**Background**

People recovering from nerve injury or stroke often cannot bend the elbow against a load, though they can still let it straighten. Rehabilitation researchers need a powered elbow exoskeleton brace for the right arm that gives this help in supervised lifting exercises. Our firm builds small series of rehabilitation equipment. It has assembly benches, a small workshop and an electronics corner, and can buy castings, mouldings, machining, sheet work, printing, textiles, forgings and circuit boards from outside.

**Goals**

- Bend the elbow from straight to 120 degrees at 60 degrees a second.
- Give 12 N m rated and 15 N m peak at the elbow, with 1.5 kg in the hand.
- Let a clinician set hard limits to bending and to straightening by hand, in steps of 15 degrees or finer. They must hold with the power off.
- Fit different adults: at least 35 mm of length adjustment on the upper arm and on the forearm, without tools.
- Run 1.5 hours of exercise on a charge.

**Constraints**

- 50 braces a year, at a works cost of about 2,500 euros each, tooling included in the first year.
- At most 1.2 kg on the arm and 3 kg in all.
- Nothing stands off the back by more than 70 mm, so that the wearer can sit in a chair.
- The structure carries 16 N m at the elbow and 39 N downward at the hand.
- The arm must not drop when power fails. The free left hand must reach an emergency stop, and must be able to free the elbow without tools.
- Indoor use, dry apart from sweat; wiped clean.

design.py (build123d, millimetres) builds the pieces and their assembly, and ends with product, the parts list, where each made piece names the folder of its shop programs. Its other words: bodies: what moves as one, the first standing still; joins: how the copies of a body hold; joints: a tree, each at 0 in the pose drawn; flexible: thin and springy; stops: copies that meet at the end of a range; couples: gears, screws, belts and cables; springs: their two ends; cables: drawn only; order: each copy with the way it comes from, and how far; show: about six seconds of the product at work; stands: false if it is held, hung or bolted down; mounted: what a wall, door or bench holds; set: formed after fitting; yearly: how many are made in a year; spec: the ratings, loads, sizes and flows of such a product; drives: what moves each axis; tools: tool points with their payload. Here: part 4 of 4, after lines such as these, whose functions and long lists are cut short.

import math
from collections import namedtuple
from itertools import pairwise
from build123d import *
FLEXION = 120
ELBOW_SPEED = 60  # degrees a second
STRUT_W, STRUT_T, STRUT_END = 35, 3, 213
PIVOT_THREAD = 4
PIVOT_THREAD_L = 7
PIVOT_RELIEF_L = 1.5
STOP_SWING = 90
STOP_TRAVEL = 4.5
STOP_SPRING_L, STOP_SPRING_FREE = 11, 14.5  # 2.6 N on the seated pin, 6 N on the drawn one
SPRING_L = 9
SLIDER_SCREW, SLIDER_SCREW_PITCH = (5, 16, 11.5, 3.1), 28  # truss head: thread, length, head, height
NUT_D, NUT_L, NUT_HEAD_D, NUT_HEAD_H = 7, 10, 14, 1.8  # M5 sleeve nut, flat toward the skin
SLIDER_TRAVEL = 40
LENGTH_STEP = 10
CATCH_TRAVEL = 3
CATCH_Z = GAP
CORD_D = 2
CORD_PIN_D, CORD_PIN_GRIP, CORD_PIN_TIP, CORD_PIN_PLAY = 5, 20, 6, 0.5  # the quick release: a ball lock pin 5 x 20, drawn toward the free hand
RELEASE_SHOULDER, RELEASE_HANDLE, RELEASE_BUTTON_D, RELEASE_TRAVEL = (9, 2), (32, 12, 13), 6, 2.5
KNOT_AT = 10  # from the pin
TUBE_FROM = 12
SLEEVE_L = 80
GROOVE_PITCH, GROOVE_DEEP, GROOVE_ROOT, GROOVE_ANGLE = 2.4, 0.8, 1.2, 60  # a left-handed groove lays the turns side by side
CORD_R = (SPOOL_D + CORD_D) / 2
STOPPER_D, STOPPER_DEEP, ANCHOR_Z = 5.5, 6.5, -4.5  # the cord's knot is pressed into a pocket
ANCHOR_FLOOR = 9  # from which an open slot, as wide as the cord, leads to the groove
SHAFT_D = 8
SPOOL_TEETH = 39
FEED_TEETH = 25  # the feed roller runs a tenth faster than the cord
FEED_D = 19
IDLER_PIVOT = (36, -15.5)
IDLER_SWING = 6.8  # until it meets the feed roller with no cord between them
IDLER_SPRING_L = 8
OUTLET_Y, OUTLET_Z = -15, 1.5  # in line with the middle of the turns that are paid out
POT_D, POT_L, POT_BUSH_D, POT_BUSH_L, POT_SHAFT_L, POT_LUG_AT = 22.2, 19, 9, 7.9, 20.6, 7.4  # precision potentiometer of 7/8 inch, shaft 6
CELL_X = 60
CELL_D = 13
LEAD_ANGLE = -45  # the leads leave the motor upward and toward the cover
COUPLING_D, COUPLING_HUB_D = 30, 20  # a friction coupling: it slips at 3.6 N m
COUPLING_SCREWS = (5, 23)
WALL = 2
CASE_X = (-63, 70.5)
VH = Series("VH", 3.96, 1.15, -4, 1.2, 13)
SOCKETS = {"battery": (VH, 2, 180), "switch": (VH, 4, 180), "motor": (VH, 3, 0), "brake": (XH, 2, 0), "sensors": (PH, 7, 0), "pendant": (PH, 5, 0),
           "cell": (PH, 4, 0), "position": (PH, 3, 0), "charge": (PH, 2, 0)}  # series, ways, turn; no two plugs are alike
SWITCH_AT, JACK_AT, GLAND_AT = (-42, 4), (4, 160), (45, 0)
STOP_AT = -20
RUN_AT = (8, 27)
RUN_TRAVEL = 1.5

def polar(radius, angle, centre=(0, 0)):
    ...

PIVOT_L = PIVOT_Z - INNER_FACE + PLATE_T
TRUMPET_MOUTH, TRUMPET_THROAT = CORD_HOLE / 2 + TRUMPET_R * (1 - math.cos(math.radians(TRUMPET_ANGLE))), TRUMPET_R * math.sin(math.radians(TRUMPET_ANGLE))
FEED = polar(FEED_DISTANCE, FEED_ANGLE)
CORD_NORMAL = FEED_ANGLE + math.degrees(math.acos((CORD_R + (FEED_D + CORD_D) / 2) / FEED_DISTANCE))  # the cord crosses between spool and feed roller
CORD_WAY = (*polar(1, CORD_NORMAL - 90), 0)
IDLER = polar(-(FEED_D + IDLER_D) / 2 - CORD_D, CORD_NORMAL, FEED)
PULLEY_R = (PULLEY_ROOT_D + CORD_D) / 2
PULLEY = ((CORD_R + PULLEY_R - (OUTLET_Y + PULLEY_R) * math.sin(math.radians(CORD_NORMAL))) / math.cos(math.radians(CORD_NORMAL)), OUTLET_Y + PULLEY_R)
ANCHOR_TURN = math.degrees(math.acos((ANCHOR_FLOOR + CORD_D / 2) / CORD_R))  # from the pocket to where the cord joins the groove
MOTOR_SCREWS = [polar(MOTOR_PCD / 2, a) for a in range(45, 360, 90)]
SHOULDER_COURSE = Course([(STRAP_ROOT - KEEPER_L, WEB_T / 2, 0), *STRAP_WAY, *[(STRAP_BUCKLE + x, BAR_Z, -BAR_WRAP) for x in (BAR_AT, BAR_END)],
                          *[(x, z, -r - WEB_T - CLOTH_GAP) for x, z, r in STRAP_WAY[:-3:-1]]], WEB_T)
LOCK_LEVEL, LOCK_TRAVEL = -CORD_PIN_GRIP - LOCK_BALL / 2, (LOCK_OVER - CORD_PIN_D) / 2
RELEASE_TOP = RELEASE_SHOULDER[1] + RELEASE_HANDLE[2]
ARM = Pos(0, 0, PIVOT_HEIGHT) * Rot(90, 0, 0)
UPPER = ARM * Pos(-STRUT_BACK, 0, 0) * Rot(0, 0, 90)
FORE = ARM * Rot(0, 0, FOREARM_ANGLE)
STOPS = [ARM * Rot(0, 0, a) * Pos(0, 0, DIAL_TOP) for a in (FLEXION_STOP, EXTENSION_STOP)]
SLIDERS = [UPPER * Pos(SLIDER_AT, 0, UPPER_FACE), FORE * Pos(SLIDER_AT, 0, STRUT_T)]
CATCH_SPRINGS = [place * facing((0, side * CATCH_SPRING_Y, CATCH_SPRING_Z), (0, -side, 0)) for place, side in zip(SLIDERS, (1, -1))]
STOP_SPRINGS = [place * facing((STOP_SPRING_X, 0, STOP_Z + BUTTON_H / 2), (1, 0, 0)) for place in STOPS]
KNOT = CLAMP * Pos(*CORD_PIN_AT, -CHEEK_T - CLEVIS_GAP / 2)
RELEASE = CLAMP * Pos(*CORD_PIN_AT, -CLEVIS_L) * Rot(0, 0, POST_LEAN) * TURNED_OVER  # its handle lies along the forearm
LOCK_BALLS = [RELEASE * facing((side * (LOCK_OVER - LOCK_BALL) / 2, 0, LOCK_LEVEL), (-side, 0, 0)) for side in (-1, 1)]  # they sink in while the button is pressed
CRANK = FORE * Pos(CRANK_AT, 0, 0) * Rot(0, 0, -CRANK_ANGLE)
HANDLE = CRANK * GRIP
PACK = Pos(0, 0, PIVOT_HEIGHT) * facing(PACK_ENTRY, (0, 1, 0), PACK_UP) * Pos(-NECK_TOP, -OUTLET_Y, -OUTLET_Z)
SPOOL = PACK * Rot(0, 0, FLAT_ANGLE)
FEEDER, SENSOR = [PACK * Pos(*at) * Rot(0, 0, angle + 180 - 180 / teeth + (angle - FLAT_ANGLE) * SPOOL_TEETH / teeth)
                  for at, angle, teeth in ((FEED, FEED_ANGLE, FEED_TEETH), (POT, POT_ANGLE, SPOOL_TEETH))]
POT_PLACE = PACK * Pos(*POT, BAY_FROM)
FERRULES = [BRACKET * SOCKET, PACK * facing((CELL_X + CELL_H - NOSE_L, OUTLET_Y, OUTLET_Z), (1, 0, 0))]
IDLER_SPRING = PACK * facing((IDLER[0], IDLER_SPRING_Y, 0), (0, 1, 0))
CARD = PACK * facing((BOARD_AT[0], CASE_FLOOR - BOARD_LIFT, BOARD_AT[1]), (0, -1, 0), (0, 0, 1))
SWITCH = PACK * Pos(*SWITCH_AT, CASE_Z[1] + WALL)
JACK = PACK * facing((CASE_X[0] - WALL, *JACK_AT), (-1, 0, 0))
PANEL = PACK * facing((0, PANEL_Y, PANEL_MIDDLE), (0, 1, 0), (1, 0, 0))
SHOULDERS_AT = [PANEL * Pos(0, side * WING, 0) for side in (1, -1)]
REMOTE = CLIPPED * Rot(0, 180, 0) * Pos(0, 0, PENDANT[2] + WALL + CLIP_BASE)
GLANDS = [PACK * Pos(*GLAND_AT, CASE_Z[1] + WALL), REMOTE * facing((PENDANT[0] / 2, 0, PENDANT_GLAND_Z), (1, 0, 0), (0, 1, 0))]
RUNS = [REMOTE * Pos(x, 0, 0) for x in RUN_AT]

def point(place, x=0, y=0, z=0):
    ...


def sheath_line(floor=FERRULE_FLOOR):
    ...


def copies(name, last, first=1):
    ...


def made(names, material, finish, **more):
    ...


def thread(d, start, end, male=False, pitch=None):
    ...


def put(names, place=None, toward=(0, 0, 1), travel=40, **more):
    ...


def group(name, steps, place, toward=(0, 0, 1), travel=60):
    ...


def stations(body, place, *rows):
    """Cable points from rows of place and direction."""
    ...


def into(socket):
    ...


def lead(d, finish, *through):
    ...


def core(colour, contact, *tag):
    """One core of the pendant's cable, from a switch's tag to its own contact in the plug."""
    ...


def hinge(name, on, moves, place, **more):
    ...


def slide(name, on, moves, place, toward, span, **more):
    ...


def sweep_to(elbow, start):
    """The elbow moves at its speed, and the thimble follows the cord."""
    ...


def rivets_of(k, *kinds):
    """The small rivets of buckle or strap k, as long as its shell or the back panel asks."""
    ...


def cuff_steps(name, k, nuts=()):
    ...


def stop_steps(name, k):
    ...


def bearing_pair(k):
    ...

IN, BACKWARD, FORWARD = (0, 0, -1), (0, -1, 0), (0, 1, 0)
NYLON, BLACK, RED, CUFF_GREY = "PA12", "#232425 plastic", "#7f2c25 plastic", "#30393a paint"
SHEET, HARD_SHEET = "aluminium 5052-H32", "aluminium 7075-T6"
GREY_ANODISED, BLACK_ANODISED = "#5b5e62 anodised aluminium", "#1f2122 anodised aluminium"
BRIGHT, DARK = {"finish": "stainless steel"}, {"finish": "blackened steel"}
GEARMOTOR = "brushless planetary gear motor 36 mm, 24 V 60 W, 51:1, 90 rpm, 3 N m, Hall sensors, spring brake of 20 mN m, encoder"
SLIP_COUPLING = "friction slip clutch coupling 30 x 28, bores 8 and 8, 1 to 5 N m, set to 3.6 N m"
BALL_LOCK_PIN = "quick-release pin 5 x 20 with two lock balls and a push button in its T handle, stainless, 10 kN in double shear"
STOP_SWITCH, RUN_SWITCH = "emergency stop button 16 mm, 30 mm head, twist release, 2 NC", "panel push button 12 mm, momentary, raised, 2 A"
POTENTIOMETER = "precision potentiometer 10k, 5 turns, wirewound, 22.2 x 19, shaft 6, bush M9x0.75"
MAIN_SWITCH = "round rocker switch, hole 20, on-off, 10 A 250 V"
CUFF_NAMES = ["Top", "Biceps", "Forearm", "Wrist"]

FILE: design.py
CORD_EXIT, CORD_ANCHOR = FERRULES[0].position, KNOT.position
CORD_TRAVEL = (CORD_EXIT - (ARM * Rot(0, 0, -FLEXION) * ARM.inverse() * Pos(CORD_ANCHOR)).position).length - (CORD_EXIT - CORD_ANCHOR).length
SPOOL_RATIO = math.degrees(CORD_TRAVEL / CORD_R) / FLEXION
SWIVEL = {0: 0, -10: 36, -30: 61, -FLEXION: 114}  # the thimble's angle at these places of the elbow
WRAP = 4 * 360 - CORD_NORMAL  # from the knot's pocket to where it leaves; one turn stays with the arm straight
WOUND = [(*polar(CORD_R, -a), ANCHOR_Z + GROOVE_PITCH * a / 360, *polar(1, -a - 90), GROOVE_PITCH / (math.tau * CORD_R))
         for a in [ANCHOR_TURN + (WRAP - ANCHOR_TURN) * k / 32 for k in range(33)]]
LEAD_OUT = (*polar(1, LEAD_ANGLE), 0)
PENDANT_WAY = [*stations("upper arm", GLANDS[1], (0, 0, -6, 0, 0, 1), (0, 0, 22, 0, 0, 1)),
               *[station for leg, part, off in ((3, 0.5, 7), (3, 0.25, 4), (3, 0, 4), (1, 0.95, 4), (1, 0.78, 4), (1, 0.6, 4))  # over the shoulder on the strap
                 for station in stations("upper arm", SHOULDERS_AT[1] * SHOULDER_COURSE.place(SHOULDER_COURSE.along(leg, part), -off), (0, 0, 0, -1, 0, 0))],
               *stations("upper arm", PACK, (115, 20, 226, -1, -0.2, 0.6), (50, 17, 252, -1, 0, 0.1), (-20, 17, 254, -1, 0, 0), (-38, 0, 254, 0, -1, 0),
                         (-20, -17, 254, 1, 0, 0), (24, -7, 251, 1, 0.3, -0.3)),  # slack, for taking the pendant in hand
               *stations("upper arm", GLANDS[0], (0, 0, 24, *IN), (0, 0, -9, *IN)),
               *stations("upper arm", PACK, (48, -12, 160, 0.1, -0.3, -1), (59, -21, 125, 0.1, 0, -1), (61, -19, 80, 0, 0.2, -1))]
STOP_TAG_X, STOP_TAG_Y, STOP_TAG_Z, RUN_TAG_Y, RUN_TAG_Z = 4.4, 6.65, -33, 2.5, -22
CORES = [("blue", 1, (STOP_AT + STOP_TAG_X, -STOP_TAG_Y, STOP_TAG_Z, 1, 0, 0)),  # colour, the plug's contact, the way from the switch's tag
         *[(colour, contact, (x, -RUN_TAG_Y, RUN_TAG_Z, *IN), (x + 3, -RUN_TAG_Y / 2, -28, 1, 0.25, -0.8))
           for colour, contact, x in (("yellow", 2, RUN_AT[1]), ("white", 3, RUN_AT[0]))],
         ("red", 4, (STOP_AT + STOP_TAG_X, STOP_TAG_Y, STOP_TAG_Z, 1, 0, 0)),
         ("brown", 5, (RUN_AT[1], RUN_TAG_Y, RUN_TAG_Z, *IN), (RUN_AT[1] + 3, RUN_TAG_Y / 2, -28, 1, -0.25, -0.8))]

product = {
    "name": "Tendon-driven elbow exoskeleton brace",
    "yearly": 50,
    "pieces": {
        **made("Upper strut", HARD_SHEET, GREY_ANODISED),
        **made("Forearm strut", HARD_SHEET, GREY_ANODISED),
        **made("Hinge plate", "steel C45", "blackened steel"),
        **made("Stop pin", "steel C45", "blackened steel"),
        **made("Hinge spacer", SHEET, BLACK_ANODISED),
        **made("Thrust washer", "acetal (POM)", BLACK),
        **made("Inner washer", "acetal (POM)", BLACK),
        **made("Pivot pin", "stainless steel 303", "stainless steel",
               threads=[thread(PIVOT_THREAD, (0, 0, -PIVOT_L - PIVOT_THREAD_L), (0, 0, -PIVOT_L - PIVOT_RELIEF_L), True)]),
        **made("Cord clamp", "aluminium 6061-T6", BLACK_ANODISED),
        **made("Thimble", "brass C360", "brass"),
        **made("Elbow pad", "foam", "black foam"),
        **made("Scale", "acrylic", "#e4e2dc plastic"),
        **made("Spring, Stop spring", "stainless steel 304", "stainless steel"),
        **made("Tongue", HARD_SHEET, BLACK_ANODISED),
        **made("Slider back", SHEET, BLACK_ANODISED),
        **made("Strap keeper", SHEET, BLACK_ANODISED),
        **made("Backing plate", SHEET, BLACK_ANODISED),
        **made("Hand bar", HARD_SHEET, BLACK_ANODISED),
        **made("Back panel", SHEET, BLACK_ANODISED),
        **made("Stop button, Upper catch, Wrist catch", NYLON, RED),
        **made("Dial, Flexion carrier, Extension carrier, Stop shoe, Upper slider, Wrist slider, Buckle, Grip core, Grip cap", NYLON, BLACK),
        **made("Sheath bracket, Bracket back, Socket cap, Forearm bracket, Anchor post", NYLON, BLACK),
        **made("Spool housing, Cord hatch, Idler arm, Motor bell, Case, Cover, Pendant, Pendant lid", NYLON, BLACK),
        **made("Top shell, Biceps shell, Forearm shell, Wrist shell", "aluminium 6061-T6", CUFF_GREY),
        **made("Top pad, Biceps pad, Forearm pad, Wrist pad", "foam", "black foam"),
        # self-gripping tape with hooks and loops woven on one face: each strap's tail holds where it lies back on it
        **made("Top strap, Biceps strap, Forearm strap, Wrist strap", "fabric", "black fabric"),
        **made("Ferrule, Drive ferrule", "brass C360", "brass"),
        **made("Grip tube", "aluminium 6063-T6", "#1f3078 anodised aluminium"),
        **made("Grip sleeve", "foam", "black foam"),
        **made("Sling ring", "stainless steel 304", "stainless steel"),
        **made("Outer plate", "aluminium 6061-T6", "aluminium"),
        **made("Inner plate", "aluminium 6061-T6", "aluminium"),
        **made("Spool shaft", "stainless steel 303", "stainless steel"),
        **made("Spool", "aluminium 6061-T6", "aluminium"),
        **made("Spool gear", "acetal (POM)", "white plastic"),
        **made("Feed gear", "acetal (POM)", "white plastic"),
        **made("Sensor gear", "acetal (POM)", "white plastic"),
        **made("Feed core", "aluminium 6061-T6", "aluminium"),
        **made("Feed tyre", "TPU", "#c8892b rubber"),
        **made("Idler roller", "acetal (POM)", "white plastic"),
        **made("Idler spring", "stainless steel 304", "stainless steel"),
        **made("Guide pulley", "acetal (POM)", "white plastic"),
        **made("Board", "FR4", "green plastic"),
        **made("Battery pad", "foam", "black foam"),
        **made("Back pad", "foam", "black foam"),
        **made("Shoulder strap", "fabric", "black fabric"),  # the same self-gripping tape
        **{name: {"bought": f"semi-tubular rivet {size}, oval head, steel", "material": "zinc steel", "finish": finish, "grams": grams, "set": True}
           for name, size, finish, grams in (
            ("Hinge rivet", "5 x 11", "nickel", 2), ("Cuff rivet", "5 x 9.5", "nickel", 1.7), ("Bracket rivet", "5 x 19.5", "nickel", 3.2),
            ("Buckle rivet", "3 x 6", "blackened steel", 0.4), ("Strap rivet", "3 x 6", "blackened steel", 0.4),
            ("Long buckle rivet", "3 x 7", "blackened steel", 0.45), ("Long strap rivet", "3 x 7", "blackened steel", 0.45),
            ("Longest buckle rivet", "3 x 7.5", "blackened steel", 0.5), ("Longest strap rivet", "3 x 7.5", "blackened steel", 0.5))},
        "Pivot bush": {"bought": "flanged plain bush 6 x 8 x 4, flange 12, plastic", "material": "filled pa6 with solid lubricant", "finish": "dark grey plastic",
                       "grams": 0.22},
        "Pivot washer": {"bought": "ISO7089 M4", **BRIGHT},
        "Pivot nut": {"bought": "ISO10511 M4", **BRIGHT},
        "Slider screw": {"bought": "truss head socket screw M5 x 16, head 11.5, with a locking patch", "material": "stainless steel 304", **BRIGHT, "grams": 3.4,
                         "threads": [thread(SLIDER_SCREW[0], (0, 0, 0), (0, 0, -SLIDER_SCREW[1]), True)]},
        "Slider nut": {"bought": "sleeve nut M5 x 10, tapped through, slotted flat head 14, steel", "material": "mild steel S235", "finish": "zinc steel", "grams": 3.1,
                       "threads": [thread(SLIDER_SCREW[0], (0, 0, -NUT_L), (0, 0, NUT_HEAD_H - 1))]},
        "Bracket dowel": {"bought": "grooved pin 3 x 6, round head, steel, ISO 8746", "material": "mild steel", **DARK, "grams": 0.5},
        "Bracket screw": {"bought": "ISO4762 M3x12", **DARK},
        "Socket insert": {"bought": "INSERT M2.5x4"},
        "Socket screw": {"bought": "ISO4762 M2.5x10", **DARK},
        **{f"{name} insert": {"bought": "INSERT M3x4"} for name in ("Skid", "Bracket", "Housing", "Hatch", "Case")},
        "Skid screw": {"bought": "ISO7380 M3x6", **DARK},
        "Sheath": {"bought": "semi-rigid polyamide 12 tube 8 x 5, translucent, cut to length", "material": "PA12", "finish": "clear", "grams": 18, "flexible": True},
        "Liner": {"bought": "PTFE tube 4 x 3, natural, cut to length", "material": "PTFE", "finish": "#e6cdd3 plastic", "grams": 7, "flexible": True},
        "Post screw": {"bought": "ISO7380 M3x14", **BRIGHT},
        "Lower screw": {"bought": "ISO7380 M3x12", **DARK},
        "Clamp screw": {"bought": "ISO7380 M3x10", **BRIGHT},
        "Cord pin": {"bought": BALL_LOCK_PIN, "material": "stainless steel 304", **BRIGHT, "grams": 6},
        "Release handle": {"bought": BALL_LOCK_PIN, "material": "pa6", "finish": "black plastic", "grams": 4.7},
        "Lock ball": {"bought": BALL_LOCK_PIN, "material": "stainless steel 420", **BRIGHT, "grams": 0.017},
        "Release button": {"bought": BALL_LOCK_PIN, "material": "aluminium", "finish": "red", "grams": 0.42},
        "Cord knot": {"bought": "braided polyethylene cord 2 mm, 3 kN: its eye and knot", "material": "cord", "finish": "#d2464e fabric", "grams": 0.3},
        "Grip insert": {"bought": "INSERT M4x6"},
        "Grip screw": {"bought": "ISO7380 M4x10", **BRIGHT},
        "Plate screw": {"bought": "ISO7380 M3x10"},
        "Hatch screw": {"bought": "ISO7380 M3x8"},
        "Bell screw": {"bought": "ISO7380 M3x14"},
        **{f"Spool bearing {ring}": {"bought": "BEARING 688"} for ring in ("outer", "inner")},
        **{f"Feed bearing {ring}": {"bought": "BEARING 686"} for ring in ("outer", "inner")},
        "Spool screw": {"bought": "ISO4026 M5x8"},
        "Stopper knot": {"bought": "braided polyethylene cord 2 mm, 3 kN: its stopper knot", "material": "cord", "finish": "#d2464e fabric", "grams": 0.1},
        "Gear screw": {"bought": "ISO4026 M3x6"},
        "Feed shaft": {"bought": "precision shaft 6 h6 x 40, hardened and ground, 60 HRC", "material": "bearing steel 100Cr6", "finish": "steel", "grams": 8.8},
        "Feed clutch": {"bought": "drawn cup one-way roller clutch with bearings HFL0615, 6 x 10 x 15", "material": "steel", "finish": "steel", "grams": 4},
        "Potentiometer": {"bought": POTENTIOMETER, "material": "pa6", "finish": "#2456a6 plastic", "grams": 12,
                          "threads": [thread(POT_BUSH_D, (0, 0, POT_BUSH_L), (0, 0, 0), True, 0.75)]},
        "Potentiometer shaft": {"bought": POTENTIOMETER, "material": "stainless steel 303", **BRIGHT, "grams": 6},
        "Potentiometer nut": {"bought": POTENTIOMETER, "material": "nickel brass", "finish": "nickel", "grams": 2,
                              "threads": [thread(POT_BUSH_D, (0, 0, 0), (0, 0, 2.4), pitch=0.75)]},
        "Arm pin": {"bought": "ISO2338 3x35"},
        "Idler pin": {"bought": "ISO2338 3x14"},
        "Pulley pin": {"bought": "ISO2338 4x35"},
        "Load cell": {"bought": "through-hole load cell sensor 13 x 6.2 x 5, 500 N, four-wire bridge of 350 ohm, 2 mV/V", "material": "stainless steel 304",
                      "finish": "stainless steel", "grams": 4},
        "Gearhead": {"bought": GEARMOTOR, "material": "steel and zinc", "finish": "steel", "grams": 182,
                     "threads": [thread(3, (x, y, 0), (x, y, -7)) for x, y in MOTOR_SCREWS]},
        "Output shaft": {"bought": GEARMOTOR, "material": "steel C45", "finish": "steel", "grams": 11},
        "Motor": {"bought": GEARMOTOR, "material": "zinc steel", "finish": "black paint", "grams": 190},
        "Brake": {"bought": GEARMOTOR, "material": "steel", "finish": "zinc steel", "grams": 55},
        "Encoder": {"bought": GEARMOTOR, "material": "pa6", "finish": "black plastic", "grams": 12},
        "Motor screw": {"bought": "ISO4762 M3x10"},
        **{name: {"bought": SLIP_COUPLING, "material": "steel", "finish": "steel", "grams": grams, "threads": [thread(4, (COUPLING_HUB_D / 2, 0, z), (SHAFT_D / 2, 0, z))]}
           for name, grams, z in zip(("Coupling hub", "Coupling"), (30, 48), COUPLING_SCREWS)},
        "Coupling screw": {"bought": "ISO4026 M4x6"},
        "Cover screw": {"bought": "ISO4762 M3x10", **DARK},
        "Light pipe": {"bought": "panel light pipe 3 x 40, head 4, clear polycarbonate", "material": "pc", "finish": "clear", "grams": 0.35},
        **{f"{name.capitalize()} plug": {"bought": f"JST {series.name} crimp plug, {ways} ways, with contacts", "material": "pa6", "finish": "white plastic",
                                         "grams": round(0.05 * series.pitch * ways, 1)}
           for name, (series, ways, _) in SOCKETS.items()},
        "Board screw": {"bought": "ISO7380 M3x6"},
        "Battery": {"bought": "lithium polymer battery 6S 22.2 V 1800 mAh, with protection board, balancer and thermistor", "material": "lithium cells",
                    "finish": "#2456a6 plastic", "grams": 280},
        "Main switch": {"bought": MAIN_SWITCH, "material": "pa6", "finish": "black plastic", "grams": 4.1},
        "Rocker": {"bought": MAIN_SWITCH, "material": "pc", "finish": "black plastic", "grams": 1.6},
        "Charging socket": {"bought": "JACK 5.5x2.1"},
        "Charging nut": {"bought": "ISO4035 M8x1"},
        "Gland": {"bought": "GLAND M12", "finish": "black plastic"},
        "Gland nut": {"bought": "hex lock nut M12x1.5, 15 across flats, 2.8 high", "material": "pa6", "finish": "black plastic", "grams": 0.3,
                      "threads": [thread(12, (0, 0, 0), (0, 0, 2.8), pitch=1.5)]},
        "Drive screw": {"bought": "ISO7380 M3x10"},
        "Panel screw": {"bought": "ISO7380 M3x6"},
        "Lid screw": {"bought": "TAPPING 2.9x9.5", **DARK},
        "Emergency stop body": {"bought": STOP_SWITCH, "material": "pa6", "finish": "black plastic", "grams": 5,
                                "threads": [thread(16, (0, 0, -9.5), (0, 0, -0.5), True, 1)]},
        "Emergency stop head": {"bought": STOP_SWITCH, "material": "pa6", "finish": "red plastic", "grams": 6},
        "Emergency stop nut": {"bought": STOP_SWITCH, "material": "pa6", "finish": "grey plastic", "grams": 1.5,
                               "threads": [thread(16, (0, 0, -WALL), (0, 0, -WALL - 4), pitch=1)]},
        "Emergency stop contacts": {"bought": STOP_SWITCH, "material": "pa6", "finish": "grey plastic", "grams": 5},
        "Run switch": {"bought": RUN_SWITCH, "material": "stainless steel 304", "finish": "stainless steel", "grams": 5,
                       "threads": [thread(12, (0, 0, 0), (0, 0, -12), True, 0.75)]},
        "Run button": {"bought": RUN_SWITCH, "material": "stainless steel 304", "finish": "stainless steel", "grams": 0.8},
        "Run nut": {"bought": RUN_SWITCH, "material": "nickel brass", "finish": "nickel", "grams": 1.1,
                    "threads": [thread(12, (0, 0, -WALL), (0, 0, -WALL - 3), pitch=0.75)]},
    },
    "bodies": {
        "upper arm": ["Upper strut-1"],  # with it pack, harness and pendant, which go with the wearer's trunk and bend the sheath
        "forearm": ["Forearm strut-1", "Pivot bush-1", "Forearm shell-1", "Forearm pad-1", "Forearm strap-1", "Buckle-3", "Strap keeper-3",
                    *rivets_of(3, "Buckle", "Strap"), "Forearm bracket-1", "Anchor post-1",
                    "Backing plate-1", *copies("Bracket rivet", 2), *copies("Post screw", 3), *copies("Lower screw", 2), "Cord clamp-1", *copies("Clamp screw", 4)],
        "cord pin": ["Cord pin-1", "Release handle-1"],
        "release button": ["Release button-1"],
        **{f"lock ball {k}": [f"Lock ball-{k}"] for k in (1, 2)},
        "thimble": ["Thimble-1", "Cord knot-1"],
        "wrist": ["Wrist slider-1", "Slider back-1", *[copy for name in ("Slider screw", "Slider nut") for copy in copies(name, 4, 3)],
                  "Wrist shell-1", "Wrist pad-1", "Wrist strap-1", "Buckle-4", "Strap keeper-4",
                  *rivets_of(4, "Buckle", "Strap"), "Hand bar-1", "Grip core-1", "Grip tube-1", "Grip sleeve-1", "Grip cap-1",
                  *copies("Grip insert", 3), *copies("Grip screw", 3), "Sling ring-1", "Spring-2"],
        "top cuff": ["Upper slider-1", "Tongue-1", *[copy for name in ("Slider screw", "Slider nut") for copy in copies(name, 2)], "Top shell-1",
                     "Top pad-1", "Top strap-1", "Buckle-1", "Strap keeper-1",
                     *rivets_of(1, "Buckle", "Strap"), "Skid insert-1", "Skid screw-1", "Spring-1"],
        "upper catch": ["Upper catch-1"],
        "wrist catch": ["Wrist catch-1"],
        "flexion stop": ["Flexion carrier-1", "Stop shoe-1", "Stop spring-1"],
        "flexion pin": ["Stop button-1", "Stop pin-1"],
        "extension stop": ["Extension carrier-1", "Stop shoe-2", "Stop spring-2"],
        "extension pin": ["Stop button-2", "Stop pin-2"],
        "spool": ["Spool shaft-1", "Spool-1", "Spool screw-1", "Stopper knot-1", "Spool gear-1", "Gear screw-1", *copies("Spool bearing inner", 2),
                  "Coupling hub-1", "Coupling-1", *copies("Coupling screw", 2), "Output shaft-1"],  # the coupling's halves part only over 3.6 N m
        "feeder": ["Feed shaft-1", "Feed gear-1", "Gear screw-2", *copies("Feed bearing inner", 2)],
        "sensor": ["Potentiometer shaft-1", "Sensor gear-1", "Gear screw-3"],
        "feed roller": ["Feed core-1", "Feed clutch-1", "Feed tyre-1"],
        "idler arm": ["Idler arm-1", "Idler pin-1"],
        "idler": ["Idler roller-1"],
        "pulley": ["Guide pulley-1"],
        "rocker": ["Rocker-1"],
        "stop head": ["Emergency stop head-1"],
        "bend button": ["Run button-1"],
        "lower button": ["Run button-2"],
    },
    "joins": [
        *[[rivet_copy, piece, "stake"] for name, piece in (("Hinge rivet", "Hinge plate-1"), ("Cuff rivet", "Biceps shell-1"), ("Bracket rivet", "Forearm shell-1"))
          for rivet_copy in copies(name, 2)],
        *[[rivet_copy, piece, "stake"] for k, piece in enumerate([f"{name} shell-1" for name in CUFF_NAMES] + 2 * ["Back panel-1"], 1)
          for rivet_copy in rivets_of(k, "Buckle", "Strap")],
        *[[copy, piece, "press"] for name, count, piece in (  # the knurled inserts are melted in
            ("Bracket insert", 4, "Bracket back-1"), ("Socket insert", 3, "Socket cap-1"), ("Grip insert", 3, "Grip core-1"),
            ("Housing insert", 8, "Spool housing-1"), ("Case insert", 12, "Case-1"), ("Skid insert", 1, "Upper slider-1"), ("Hatch insert", 2, "Spool housing-1"),
            ("Bracket dowel", 2, "Sheath bracket-1"), ("Pivot bush", 1, "Forearm strut-1"),
            ("Arm pin", 1, "Outer plate-1"), ("Pulley pin", 1, "Outer plate-1"),
            ("Feed clutch", 1, "Feed core-1"), ("Spool bearing inner", 2, "Spool shaft-1"), ("Feed bearing inner", 2, "Feed shaft-1"))
          for copy in copies(name, count)],
        *[[f"{name} bearing outer-{k}", piece, "press"] for name in ("Spool", "Feed") for k, piece in ((1, "Outer plate-1"), (2, "Inner plate-1"))],
        *[[f"Stop pin-{k}", f"Stop button-{k}", "glue"] for k in (1, 2)], ["Idler pin-1", "Idler arm-1", "glue"],
        ["Stop shoe-1", "Flexion carrier-1", "glue"], ["Stop shoe-2", "Extension carrier-1", "glue"],
        *[[f"{name} pad-1", f"{name} shell-1", "glue"] for name in CUFF_NAMES],
        *[["Sheath-1", ferrule_copy, "glue"] for ferrule_copy in ("Ferrule-1", "Drive ferrule-1")],
        ["Scale-1", "Dial-1", "glue"], ["Elbow pad-1", "Hinge plate-1", "glue"], ["Back pad-1", "Back panel-1", "glue"], ["Battery pad-1", "Cover-1", "glue"],
        ["Light pipe-1", "Cover-1", "glue"],
        ["Grip sleeve-1", "Grip tube-1", "press"], ["Feed tyre-1", "Feed core-1", "press"],  # both are stretched on
        ["Cord knot-1", "Thimble-1", "tie"], ["Sling ring-1", "Grip cap-1", "linked"], ["Main switch-1", "Case-1", "snap"],
        ["Pendant lid-1", "Shoulder strap-2", "snap"],
        *[[f"{name.capitalize()} plug-1", "Board-1", "snap"] for name, (series, _, _) in SOCKETS.items() if series is VH],  # the power plugs latch in their sockets
    ],
    "joints": [
        hinge("elbow", "upper arm", "forearm", ARM * Pos(0, 0, STRUT_T / 2), range=[-FLEXION, 0]),
        slide("wrist length", "forearm", "wrist", SLIDERS[1], (1, 0, 0), [-SLIDER_TRAVEL, 0], after={"wrist catch": CATCH_TRAVEL},
              holds_by=["Wrist catch-1", "Forearm strut-1"]),
        slide("wrist catch", "wrist", "wrist catch", SLIDERS[1] * Pos(0, 0, CATCH_Z), (0, 1, 0), [0, CATCH_TRAVEL]),
        slide("upper length", "upper arm", "top cuff", SLIDERS[0], (1, 0, 0), [0, SLIDER_TRAVEL], after={"upper catch": CATCH_TRAVEL},
              holds_by=["Upper catch-1", "Upper strut-1"]),
        slide("upper catch", "top cuff", "upper catch", SLIDERS[0] * Pos(0, 0, CATCH_Z), (0, -1, 0), [0, CATCH_TRAVEL]),
        hinge("flexion stop", "upper arm", "flexion stop", STOPS[0], range=[-STOP_SWING, 0], after={"elbow": -FLEXION, "flexion pin": STOP_TRAVEL},
              holds_by=["Stop pin-1", "Hinge plate-2"]),
        slide("flexion pin", "flexion stop", "flexion pin", STOP_SPRINGS[0], (0, 0, 1), [0, STOP_TRAVEL]),
        hinge("extension stop", "upper arm", "extension stop", STOPS[1], range=[0, STOP_SWING], after={"extension pin": STOP_TRAVEL},
              holds_by=["Stop pin-2", "Hinge plate-2"]),
        slide("extension pin", "extension stop", "extension pin", STOP_SPRINGS[1], (0, 0, 1), [0, STOP_TRAVEL]),
        hinge("thimble", "forearm", "thimble", KNOT, range=[0, SWIVEL[-FLEXION]], holds_by="load"),
        slide("release", "forearm", "cord pin", RELEASE * Pos(0, 0, -CORD_PIN_GRIP / 2), (0, 0, 1), [0, CORD_PIN_GRIP + CORD_PIN_TIP], comes_out=True,
              after={"release button": RELEASE_TRAVEL, "lock ball 1": LOCK_TRAVEL, "lock ball 2": LOCK_TRAVEL}, holds_by=["Lock ball-1", "Cord clamp-1"]),
        *[slide(f"lock ball {k}", "cord pin", f"lock ball {k}", place, (0, 0, 1), [0, LOCK_TRAVEL], holds_by=[f"Lock ball-{k}", "Cord pin-1"])
          for k, place in enumerate(LOCK_BALLS, 1)],  # the button's spindle inside the pin keeps them out
        slide("release button", "cord pin", "release button", RELEASE * Pos(0, 0, RELEASE_TOP), IN, [0, RELEASE_TRAVEL]),
        hinge("spool", "upper arm", "spool", PACK, range=[-FLEXION * SPOOL_RATIO, 0]),
        hinge("feeder", "upper arm", "feeder", FEEDER),
        hinge("sensor", "upper arm", "sensor", SENSOR),
        hinge("freewheel", "feeder", "feed roller", FEEDER),  # a one-way clutch: it locks while the cord is paid out and runs free while it is wound in
        hinge("idler arm", "upper arm", "idler arm", PACK * Pos(*IDLER_PIVOT), range=[-IDLER_SWING, 0], holds_by="load"),  # its spring presses the idler on the cord
        hinge("idler", "idler arm", "idler", PACK * Pos(*IDLER)),
        hinge("pulley", "upper arm", "pulley", PACK * Pos(*PULLEY)),
        hinge("main switch", "upper arm", "rocker", SWITCH * Rot(0, -90, 0), range=[0, 20]),
        slide("emergency stop", "upper arm", "stop head", REMOTE * Pos(STOP_AT, 0, 0), IN, [0, 4]),
        slide("bend button", "upper arm", "bend button", RUNS[0], IN, [0, RUN_TRAVEL]),
        slide("lower button", "upper arm", "lower button", RUNS[1], IN, [0, RUN_TRAVEL]),
    ],
    "stops": [
        {"joint": "elbow", "at": 0, "between": ["Forearm strut-1", "Stop pin-1"]},
        {"joint": "elbow", "at": -FLEXION, "between": ["Forearm strut-1", "Stop pin-2"]},
        {"joint": "flexion stop", "at": 0, "between": ["Stop pin-1", "Hinge plate-2"]},
        {"joint": "extension stop", "at": 0, "between": ["Stop pin-2", "Hinge plate-2"]},
        {"joint": "wrist length", "at": 0, "between": ["Slider nut-4", "Forearm strut-1"]},
        {"joint": "wrist length", "at": -SLIDER_TRAVEL, "between": ["Slider nut-3", "Forearm strut-1"]},
        {"joint": "upper length", "at": 0, "between": ["Upper slider-1", "Sheath bracket-1"]},
        {"joint": "upper length", "at": SLIDER_TRAVEL, "between": ["Tongue-1", "Bracket back-1"]},
        *[stop for name, strut in (("Upper", "Upper strut-1"), ("Wrist", "Forearm strut-1")) for stop in (
            {"joint": f"{name.lower()} catch", "at": 0, "between": [f"{name} catch-1", strut]},
            {"joint": f"{name.lower()} catch", "at": CATCH_TRAVEL, "between": [f"{name} catch-1", f"{name} slider-1"]})],
        *[{"joint": f"{name} pin", "at": at, "between": [f"Stop pin-{k}", piece]} for k, name in ((1, "flexion"), (2, "extension"))
          for at, piece in ((0, "Hinge plate-2"), (STOP_TRAVEL, f"Stop shoe-{k}"))],
    ],
    "couples": [
        {"follows": "spool", "drive": "elbow", "ratio": SPOOL_RATIO, "cable": True},  # the spool pulls, weight straightens; the ratio is the range's mean
        {"follows": "feeder", "drive": "spool", "ratio": -SPOOL_TEETH / FEED_TEETH, "between": ["Feed gear-1", "Spool gear-1"]},
        {"follows": "sensor", "drive": "spool", "ratio": -1, "between": ["Sensor gear-1", "Spool gear-1"]},
    ],
    "springs": [
        *[{"copy": f"Stop spring-{k}", "from": [f"{name} pin", point(place)], "to": [f"{name} stop", point(place, z=STOP_SPRING_L)]}
          for k, (place, name) in enumerate(zip(STOP_SPRINGS, ("flexion", "extension")), 1)],
        *[{"copy": f"Spring-{k}", "from": [first, point(place)], "to": [last, point(place, z=SPRING_L)]}
          for k, (place, first, last) in enumerate(zip(CATCH_SPRINGS, ("upper catch", "wrist catch"), ("top cuff", "wrist")), 1)],
        {"copy": "Idler spring-1", "from": ["upper arm", point(IDLER_SPRING)], "to": ["idler arm", point(IDLER_SPRING, z=IDLER_SPRING_L)]},
    ],
    # The gearmotor gives 1.57 N m an ampere over its 0.2 A of idling; the cord's radius is 13.5, pulley and sheath pass 78 %, the trumpet 97 % to 89 %.
    # The board's current limit follows the spool's potentiometer, whatever the controller does. Arm straight: 2.3 A, 185 N on a lever of 66, 12.1 N m.
    # At 50 degrees: 1.85 A, 140 N on 111, 15.6 N m. At 90: 1.53 A, 109 N on 131, 14.3 N m. At 110: 1.4 A, 100 N on 126, 12.5 N m, enough for 39 N on the grip.
    # Then the post nears the sheath and the pull eases off: 11 N m at 115 degrees, and 7.2 at the stop, where forearm and payload ask 6.5.
    # 228 of cord at 90 rpm take 1.8 s. The brake slips at about 175 N in the cord (12 to 23 N m), and the coupling cuts a snatch off at 350 N.
    # While it is switched on, the controller keeps the cord taut by the load cell and follows the arm, both hands free; a tap on the bend or the lower
    # button gives more or less help. Its program is no part of this design
    "drives": [{"joint": "elbow", "by": ["Gearhead-1", "Output shaft-1"], "rated": 12, "peak": 15, "speed": ELBOW_SPEED, "brake": True}],
    "tools": [{"on": "Grip sleeve-1", "at": point(HANDLE, z=TUBE_FROM + SLEEVE_L / 2), "payload_kg": 1.5}],
    # 22.2 V, 2.6 A peak: battery with its protection -> J1 -> fuse F1 (4 A, in clips) -> main switch on J2.
    # 25.2 V, 1 A from a charger: charging socket -> J8 -> diode D4 -> fuse F2 (2 A) -> battery; meanwhile the bridge is locked.
    # 22.2 V, switched: relay K1 (3 A DC), closed after precharge -> three-phase bridge Q11 to Q32 (35 A each, limited to 2.3 A) -> J3 -> motor.
    # 22.2 V, fuse F3 (0.5 A): J6 -> pendant. The stop button's first contact feeds K1's coil. Its second feeds the brake coil (3 W; J4, transistor Q1)
    # and unlocks the bridge. The two buttons only signal to the controller, which also reads the coil's return and the bridge's voltage.
    # 5 V, 0.5 A: converter U1 -> controller A1 with its watchdog U5, Hall sensors and encoder on J5, load cell on J7 with its amplifier U4, potentiometer on J9.
    # Without current the brake holds the cord; the arm can still bend, can be pushed straight against the brake, and is free once the cord pin is pulled.
    "cables": [
        lead(CORD_D, "#d2464e fabric",  # the tendon
             stations("spool", PACK, WOUND[-1]),
             stations("upper arm", PACK, (*polar(-(FEED_D + CORD_D) / 2, CORD_NORMAL, FEED), (WOUND[-1][2] + OUTLET_Z) / 2, *CORD_WAY),
                      (*polar(-PULLEY_R, CORD_NORMAL, PULLEY), OUTLET_Z, *CORD_WAY), (PULLEY[0], OUTLET_Y, OUTLET_Z, 1, 0, 0), (CELL_X, OUTLET_Y, OUTLET_Z, 1, 0, 0)),
             [["upper arm", list(line @ (1 - k / 30)), list(-(line % (1 - k / 30)))] for line in [sheath_line()] for k in range(31)],
             stations("upper arm", FERRULES[0], (0, 0, TRUMPET_THROAT, *IN)),
             stations("thimble", KNOT, (0, KNOT_AT + 2, 0, *BACKWARD), (-4, KNOT_AT - 1, 1, -1, -0.3, 0.3)),  # through the knot, and on as its tail
             stations("forearm", ARM, (43, 113, 6, -0.1, -1, 0.3), (45, 98, 11, 0.45, -1, 0.2), (53, 81, 12.2, 0.5, -1, 0))),
        lead(CORD_D, "#d2464e fabric", stations("spool", PACK, *WOUND)),  # its turns on the spool
        lead(CORD_D, "#d2464e fabric", stations("spool", SPOOL, (0, ANCHOR_FLOOR + CORD_D / 2, ANCHOR_Z, 1, 0, 0)), stations("spool", PACK, WOUND[0])),  # its end
        lead(CORD_D, "#d2464e fabric", stations("thimble", KNOT, (-4, KNOT_AT + 2, -1, -1, -0.1, 0)),
             stations("forearm", ARM, (44, 112, -1.5, -0.1, -1, 0.1), (41, 98, 1, -0.4, -1, 0.1), (38, 84, 2, 0, -1, 0))),  # the knot's other tail
        lead(3.5, "black rubber", stations("upper arm", PACK, (*polar(19, LEAD_ANGLE), 147.5, *LEAD_OUT), (30, -20.5, 143, 1, -0.05, -0.35),
                                           (46, -19, 132, 1, 0.25, -0.55)), into("motor")),
        lead(2.5, "black rubber", stations("upper arm", PACK, (*polar(17, LEAD_ANGLE), 167.5, *LEAD_OUT), (28, -19, 164, 1, 0, -0.2), (48, -19, 159, 1, 0, -0.2)),
             into("brake")),
        lead(3, "grey rubber", stations("upper arm", PACK, (*polar(16, LEAD_ANGLE), 179.5, *LEAD_OUT), (24, -21, 176, 1, -0.2, -0.4), (37, -22, 156, 0, 0, -1),
                                        (32, -21, 102, -0.1, 0, -1)), into("sensors")),
        lead(2, "grey rubber", stations("upper arm", PACK, (62.5, OUTLET_Y, OUTLET_Z + CELL_D / 2, 0, 0, 1), (68.2, OUTLET_Y, 19, 0, 0, 1), (68.2, OUTLET_Y, 28, 0, 0, 1),
                                        (55, OUTLET_Y, 44, -1, 0, 0.4), (40, -15, 50, -1, 0, 0.3)), into("cell")),
        lead(2, "grey rubber", stations("upper arm", POT_PLACE, (0, -POT_D / 2 - 3, -POT_L / 2, 0, -1, 0)),
             stations("upper arm", PACK, (-30, -22, -8, 0.5, -0.1, 1), (-25.5, -22.3, 10, 0, 0, 1), (-25.5, -22.3, 28, 0, 0, 1), (-10, -22.5, 62, 0.8, 0, 0.6),
                      (14, -20, 70, 1, 0.3, 0.1)), into("position")),
        lead(4, "red rubber", stations("upper arm", PACK, (-46, -8, 122.5, 0, 0, 1), (-36, -17, 146, 0.8, -0.3, 0.7), (-10, -21.5, 158, 1, 0, 0.25),
                                       (14, -21, 166, 1, 0.1, 0.3)), into("battery")),
        lead(4, "red rubber", stations("upper arm", PACK, (SWITCH_AT[0], SWITCH_AT[1] - 3.5, 181, 0, 0, -1), (-30, -11, 165, 0.8, -0.7, 0),
                                       (-8, -21.5, 177, 1, -0.1, 0.6), (20, -21, 186, 1, 0, 0), (44, -20.5, 179, 1, 0, -0.4)), into("switch")),
        lead(3, "black rubber", stations("upper arm", PACK, (CASE_X[0] + 11, *JACK_AT, 1, 0, 0), (-28, 7, 173, 0.5, 0, 1), (-8, 0, 191, 1, -0.4, 0.25),
                                         (25, -14, 192, 1, -0.3, -0.1), (43, -16, 187, 1, 0.2, -0.35)), into("charge")),
        lead(5, "black rubber", PENDANT_WAY),  # the pendant cable's jacket
        *[core(*row) for row in CORES],
        lead(1, "red rubber", stations("upper arm", REMOTE, (STOP_AT + STOP_TAG_X, STOP_TAG_Y, STOP_TAG_Z, -1, 1, 0),
                                       (STOP_AT - STOP_TAG_X, STOP_TAG_Y, STOP_TAG_Z, -1, -1, 0))),  # the red core feeds both of the stop button's contacts
        lead(1, "brown rubber", stations("upper arm", REMOTE, (STOP_AT - STOP_TAG_X, -STOP_TAG_Y, STOP_TAG_Z, 1, 1, 0), (STOP_AT + STOP_TAG_X, -2, STOP_TAG_Z, 1, 0, 0),
                                         (RUN_AT[0], RUN_TAG_Y, RUN_TAG_Z, 0, 0, 1))),  # its second contact feeds the buttons' common tags, and from these the brown core
        lead(1, "brown rubber", stations("upper arm", REMOTE, (RUN_AT[0], RUN_TAG_Y, RUN_TAG_Z, *IN), (sum(RUN_AT) / 2, 6, -28, 1, 0, 0),
                                         (RUN_AT[1], RUN_TAG_Y, RUN_TAG_Z, 0, 0, 1))),
    ],
    # Set screws, and screws in tapped aluminium or the gearhead, go in with thread locker.
    # The potentiometer is clocked to 3.2k with the arm straight and the cord taut; below that it has room for the spare turn to be unwound.
    "order": [
        # the hinge is stacked on its pivot pin, which lines the plates up before they are riveted
        put("Dial-1"), put("Scale-1", ARM),
        *stop_steps("Flexion", 1), *stop_steps("Extension", 2),
        put(copies("Stop shoe", 2), ARM, IN), put("Pivot pin-1", ARM),
        put("Hinge plate-2", ARM, IN), put("Thrust washer-1", ARM, IN),
        *group("forearm strut", [put("Forearm strut-1"), put("Pivot bush-1", ARM, IN)], ARM, IN),
        put("Inner washer-1", ARM, IN), put("Upper strut-1", ARM, IN), put("Hinge spacer-1", ARM, IN), put("Hinge plate-1", ARM, IN),
        put("Pivot washer-1", ARM, IN), put("Pivot nut-1", ARM, IN), put(copies("Hinge rivet", 2), ARM), put("Elbow pad-1", ARM, IN),
        *group("biceps cuff", cuff_steps("Biceps", 2), ARM, IN), put(copies("Cuff rivet", 2), ARM),

        *group("anchor", [put("Anchor post-1"), put("Cord clamp-1", ARM, IN), put(copies("Clamp screw", 4), ARM), put("Thimble-1", KNOT, (-1, 1, 0), 25),
                          put(["Cord pin-1", "Release handle-1", "Release button-1", *copies("Lock ball", 2)], ARM, IN, 30)], ARM),
        put("Backing plate-1", ARM, IN), put("Forearm bracket-1", ARM), put(copies("Post screw", 3) + copies("Lower screw", 2), ARM),
        *group("forearm cuff", cuff_steps("Forearm", 3), ARM, IN, 120), put(copies("Bracket rivet", 2), ARM),
        *group("wrist slider", [put("Wrist slider-1"), put("Spring-2", FORE, BACKWARD), put("Wrist catch-1", ARM, IN), put("Hand bar-1", FORE, (1, 0, 0), 60)],
               ARM, travel=80),
        put("Slider back-1", ARM, IN), *group("wrist cuff", cuff_steps("Wrist", 4, copies("Slider nut", 4, 3)), ARM, IN, 80),
        *group("upper slider", [put("Upper slider-1"), put("Skid insert-1", ARM, IN), put("Spring-1", UPPER, FORWARD), put("Upper catch-1", ARM, IN)], ARM),
        put("Tongue-1", ARM, IN), put("Skid screw-1", ARM, IN),
        *group("top cuff", cuff_steps("Top", 1, copies("Slider nut", 2)), ARM, IN, 130),
        put(copies("Slider screw", 4), ARM),
        *group("grip", [put("Grip core-1"), put(copies("Grip insert", 2), CRANK, (1, 0, 0)), put("Grip insert-3", HANDLE), put("Grip tube-1", HANDLE, travel=100),
                        put("Grip sleeve-1", HANDLE, travel=100),
                        put("Grip cap-1", HANDLE), put("Grip screw-3", HANDLE), put("Sling ring-1", in_place="opened")], CRANK, (0, 1, 0)),
        put(copies("Grip screw", 2), CRANK, (1, 0, 0)),
        *group("sheath bracket", [put("Sheath bracket-1"), put(copies("Bracket dowel", 2), ARM)], ARM),
        *group("bracket back", [put("Bracket back-1"), put(copies("Bracket insert", 4), ARM)], ARM, IN, 130), put(copies("Bracket screw", 4), ARM),
        {"group": "pack", "steps": [
            put("Case-1"), put(copies("Case insert", 10), PACK, BACKWARD, 60), put(copies("Case insert", 12, 11), PACK, FORWARD),
            put(["Main switch-1", "Rocker-1"], PACK), put("Charging socket-1", JACK), put("Charging nut-1", JACK, IN, 12), put("Gland-1", PACK),
            put("Gland nut-1", PACK, IN, 12),
            *group("harness", [put("Back panel-1"), put(copies("Buckle", 6, 5), PANEL), put(copies("Buckle rivet", 4), PANEL),
                               put(copies("Shoulder strap", 2), in_place="threaded"),
                               put(copies("Strap keeper", 6, 5), PANEL, travel=15), put(copies("Strap rivet", 4), PANEL, travel=12)], PANEL),
            put(copies("Panel screw", 2), PANEL, travel=20),
            *group("drive", [
                put("Outer plate-1"), *bearing_pair(1), put(["Arm pin-1", "Pulley pin-1"], PACK),
                *group("housing", [put("Spool housing-1"), put(copies("Housing insert", 4), PACK, IN), put(copies("Housing insert", 8, 5), PACK),
                                   put(copies("Hatch insert", 2), PACK, BACKWARD),
                                   put(["Potentiometer-1", "Potentiometer shaft-1"], PACK, IN), put("Potentiometer nut-1", PACK)], PACK),
                put(copies("Plate screw", 4), PACK, IN),
                *group("idler", [put("Idler arm-1"), put("Idler roller-1", PACK, FORWARD), put("Idler pin-1", PACK, IN)], PACK), put("Guide pulley-1", PACK),
                *group("spool", [put("Spool shaft-1"), put("Spool-1", PACK, IN), put("Spool screw-1", PACK, BACKWARD),
                                 put("Spool gear-1", PACK), put("Gear screw-1", PACK, BACKWARD)], PACK),
                *group("feeder", [put("Feed core-1"), put("Feed clutch-1", PACK), put("Feed tyre-1", PACK), put("Feed shaft-1", PACK, travel=50),
                                  put("Feed gear-1", PACK), put("Gear screw-2", FEEDER, (1, 0, 0))], PACK),
                put("Sensor gear-1", PACK), put("Gear screw-3", SENSOR, (1, 0, 0)),
                *group("inner plate", [put("Inner plate-1"), *bearing_pair(2)], PACK), put(copies("Plate screw", 6, 5), PACK),
                *group("gearmotor", [put(["Gearhead-1", "Output shaft-1", "Motor-1", "Brake-1", "Encoder-1"]), put("Motor bell-1", PACK, IN),
                                     put(copies("Motor screw", 4), PACK, IN),
                                     put(["Coupling-1", "Coupling hub-1"], PACK, IN), put("Coupling screw-2", PACK, BACKWARD)], PACK),
                put(copies("Plate screw", 8, 7) + copies("Bell screw", 2), PACK, travel=20), put("Coupling screw-1", PACK, BACKWARD),
                put("Load cell-1", PACK, (1, 0, 0)),
                # sheath and liner are glued into their ferrules on the bench, straight, and bent over the shoulder afterwards
                *group("sheath", [put("Drive ferrule-1"), put("Sheath-1", in_place="threaded"), put("Liner-1", in_place="threaded"),
                                  put("Ferrule-1", FERRULES[0], IN, 20)], PACK, (1, 0, 0), 15)], PACK, BACKWARD),
            put(copies("Drive screw", 4), PANEL, travel=20), put("Back pad-1", PANEL, travel=20),
            put("Board-1", CARD, travel=50), put(copies("Board screw", 6), CARD, travel=50), put("Battery-1", PACK, BACKWARD, 60),
            put([f"{name.capitalize()} plug-1" for name in SOCKETS], CARD, travel=50),
            *group("pendant", [put("Pendant-1"), put(["Emergency stop body-1", "Emergency stop head-1"], REMOTE), put("Emergency stop nut-1", REMOTE, IN, 50),
                               put("Emergency stop contacts-1", REMOTE, IN, 50),
                               *[put([f"Run switch-{k}", f"Run button-{k}"], REMOTE) for k in (1, 2)], put(copies("Run nut", 2), REMOTE, IN, 50),
                               put("Gland-2", GLANDS[1]), put("Gland nut-2", GLANDS[1], IN, 8),
                               put("Pendant lid-1", REMOTE, IN), put(copies("Lid screw", 4), REMOTE, IN)], REMOTE, BACKWARD)]},
        put("@pack", ARM, IN, 15),  # the sheath's ferrule is laid into the split socket
        *group("socket cap", [put("Socket cap-1"), put(copies("Socket insert", 3), ARM)], ARM, IN), put(copies("Socket screw", 3), ARM),
        # with the hatch off and the idler swung out, a draw wire pulls the cord through the liner and under the pulley; its knot is pressed into the spool,
        # and the motor winds the spare turn on; it is renewed the same way
        put("Stopper knot-1", in_place="tied"), put("Cord knot-1", in_place="tied"),
        put("Idler spring-1", PACK, BACKWARD), put("Cord hatch-1", PACK, BACKWARD), put(copies("Hatch screw", 2), PACK, BACKWARD),
        *group("cover", [put("Cover-1"), put("Battery pad-1", PACK, FORWARD), put("Light pipe-1", PACK, BACKWARD, 45)], PACK, BACKWARD, 60),
        put(copies("Cover screw", 4), PACK, BACKWARD),
    ],
    "show": [
        {"move": {"lower button": RUN_TRAVEL}, "seconds": 0.1},
        {"move": {"lower button": 0}, "seconds": 0.1},
        *[sweep_to(last, first) for first, last in pairwise(SWIVEL)],
        {"move": {"wrist catch": CATCH_TRAVEL, "upper catch": CATCH_TRAVEL}, "seconds": 0.2},
        {"move": {"wrist length": -3 * LENGTH_STEP, "upper length": 3 * LENGTH_STEP}, "seconds": 0.7},
        {"move": {"wrist length": 0, "upper length": 0}, "seconds": 0.7},
        {"move": {"bend button": RUN_TRAVEL, "wrist catch": 0, "upper catch": 0}, "seconds": 0.2},
        {"move": {"bend button": 0}, "seconds": 0.1},
        *[sweep_to(last, first) for first, last in pairwise(reversed(SWIVEL))],
    ],
    "stands": False,
    "mounted": ["Biceps shell-1", "Back panel-1"],  # worn on the upper arm and the back
    "spec": {
        "grams": 2450,  # an estimate: 800 on the arm, 900 drive, 750 battery, board and harness
        "volts": 22.2, "watts": 60,
        "loads": [{"joint": "elbow", "newton_metres": 16},
                  {"on": "Grip sleeve-1", "newtons": 39, "way": [0, 0, -1], "at": point(HANDLE, z=TUBE_FROM + SLEEVE_L / 2)}],
    },
}
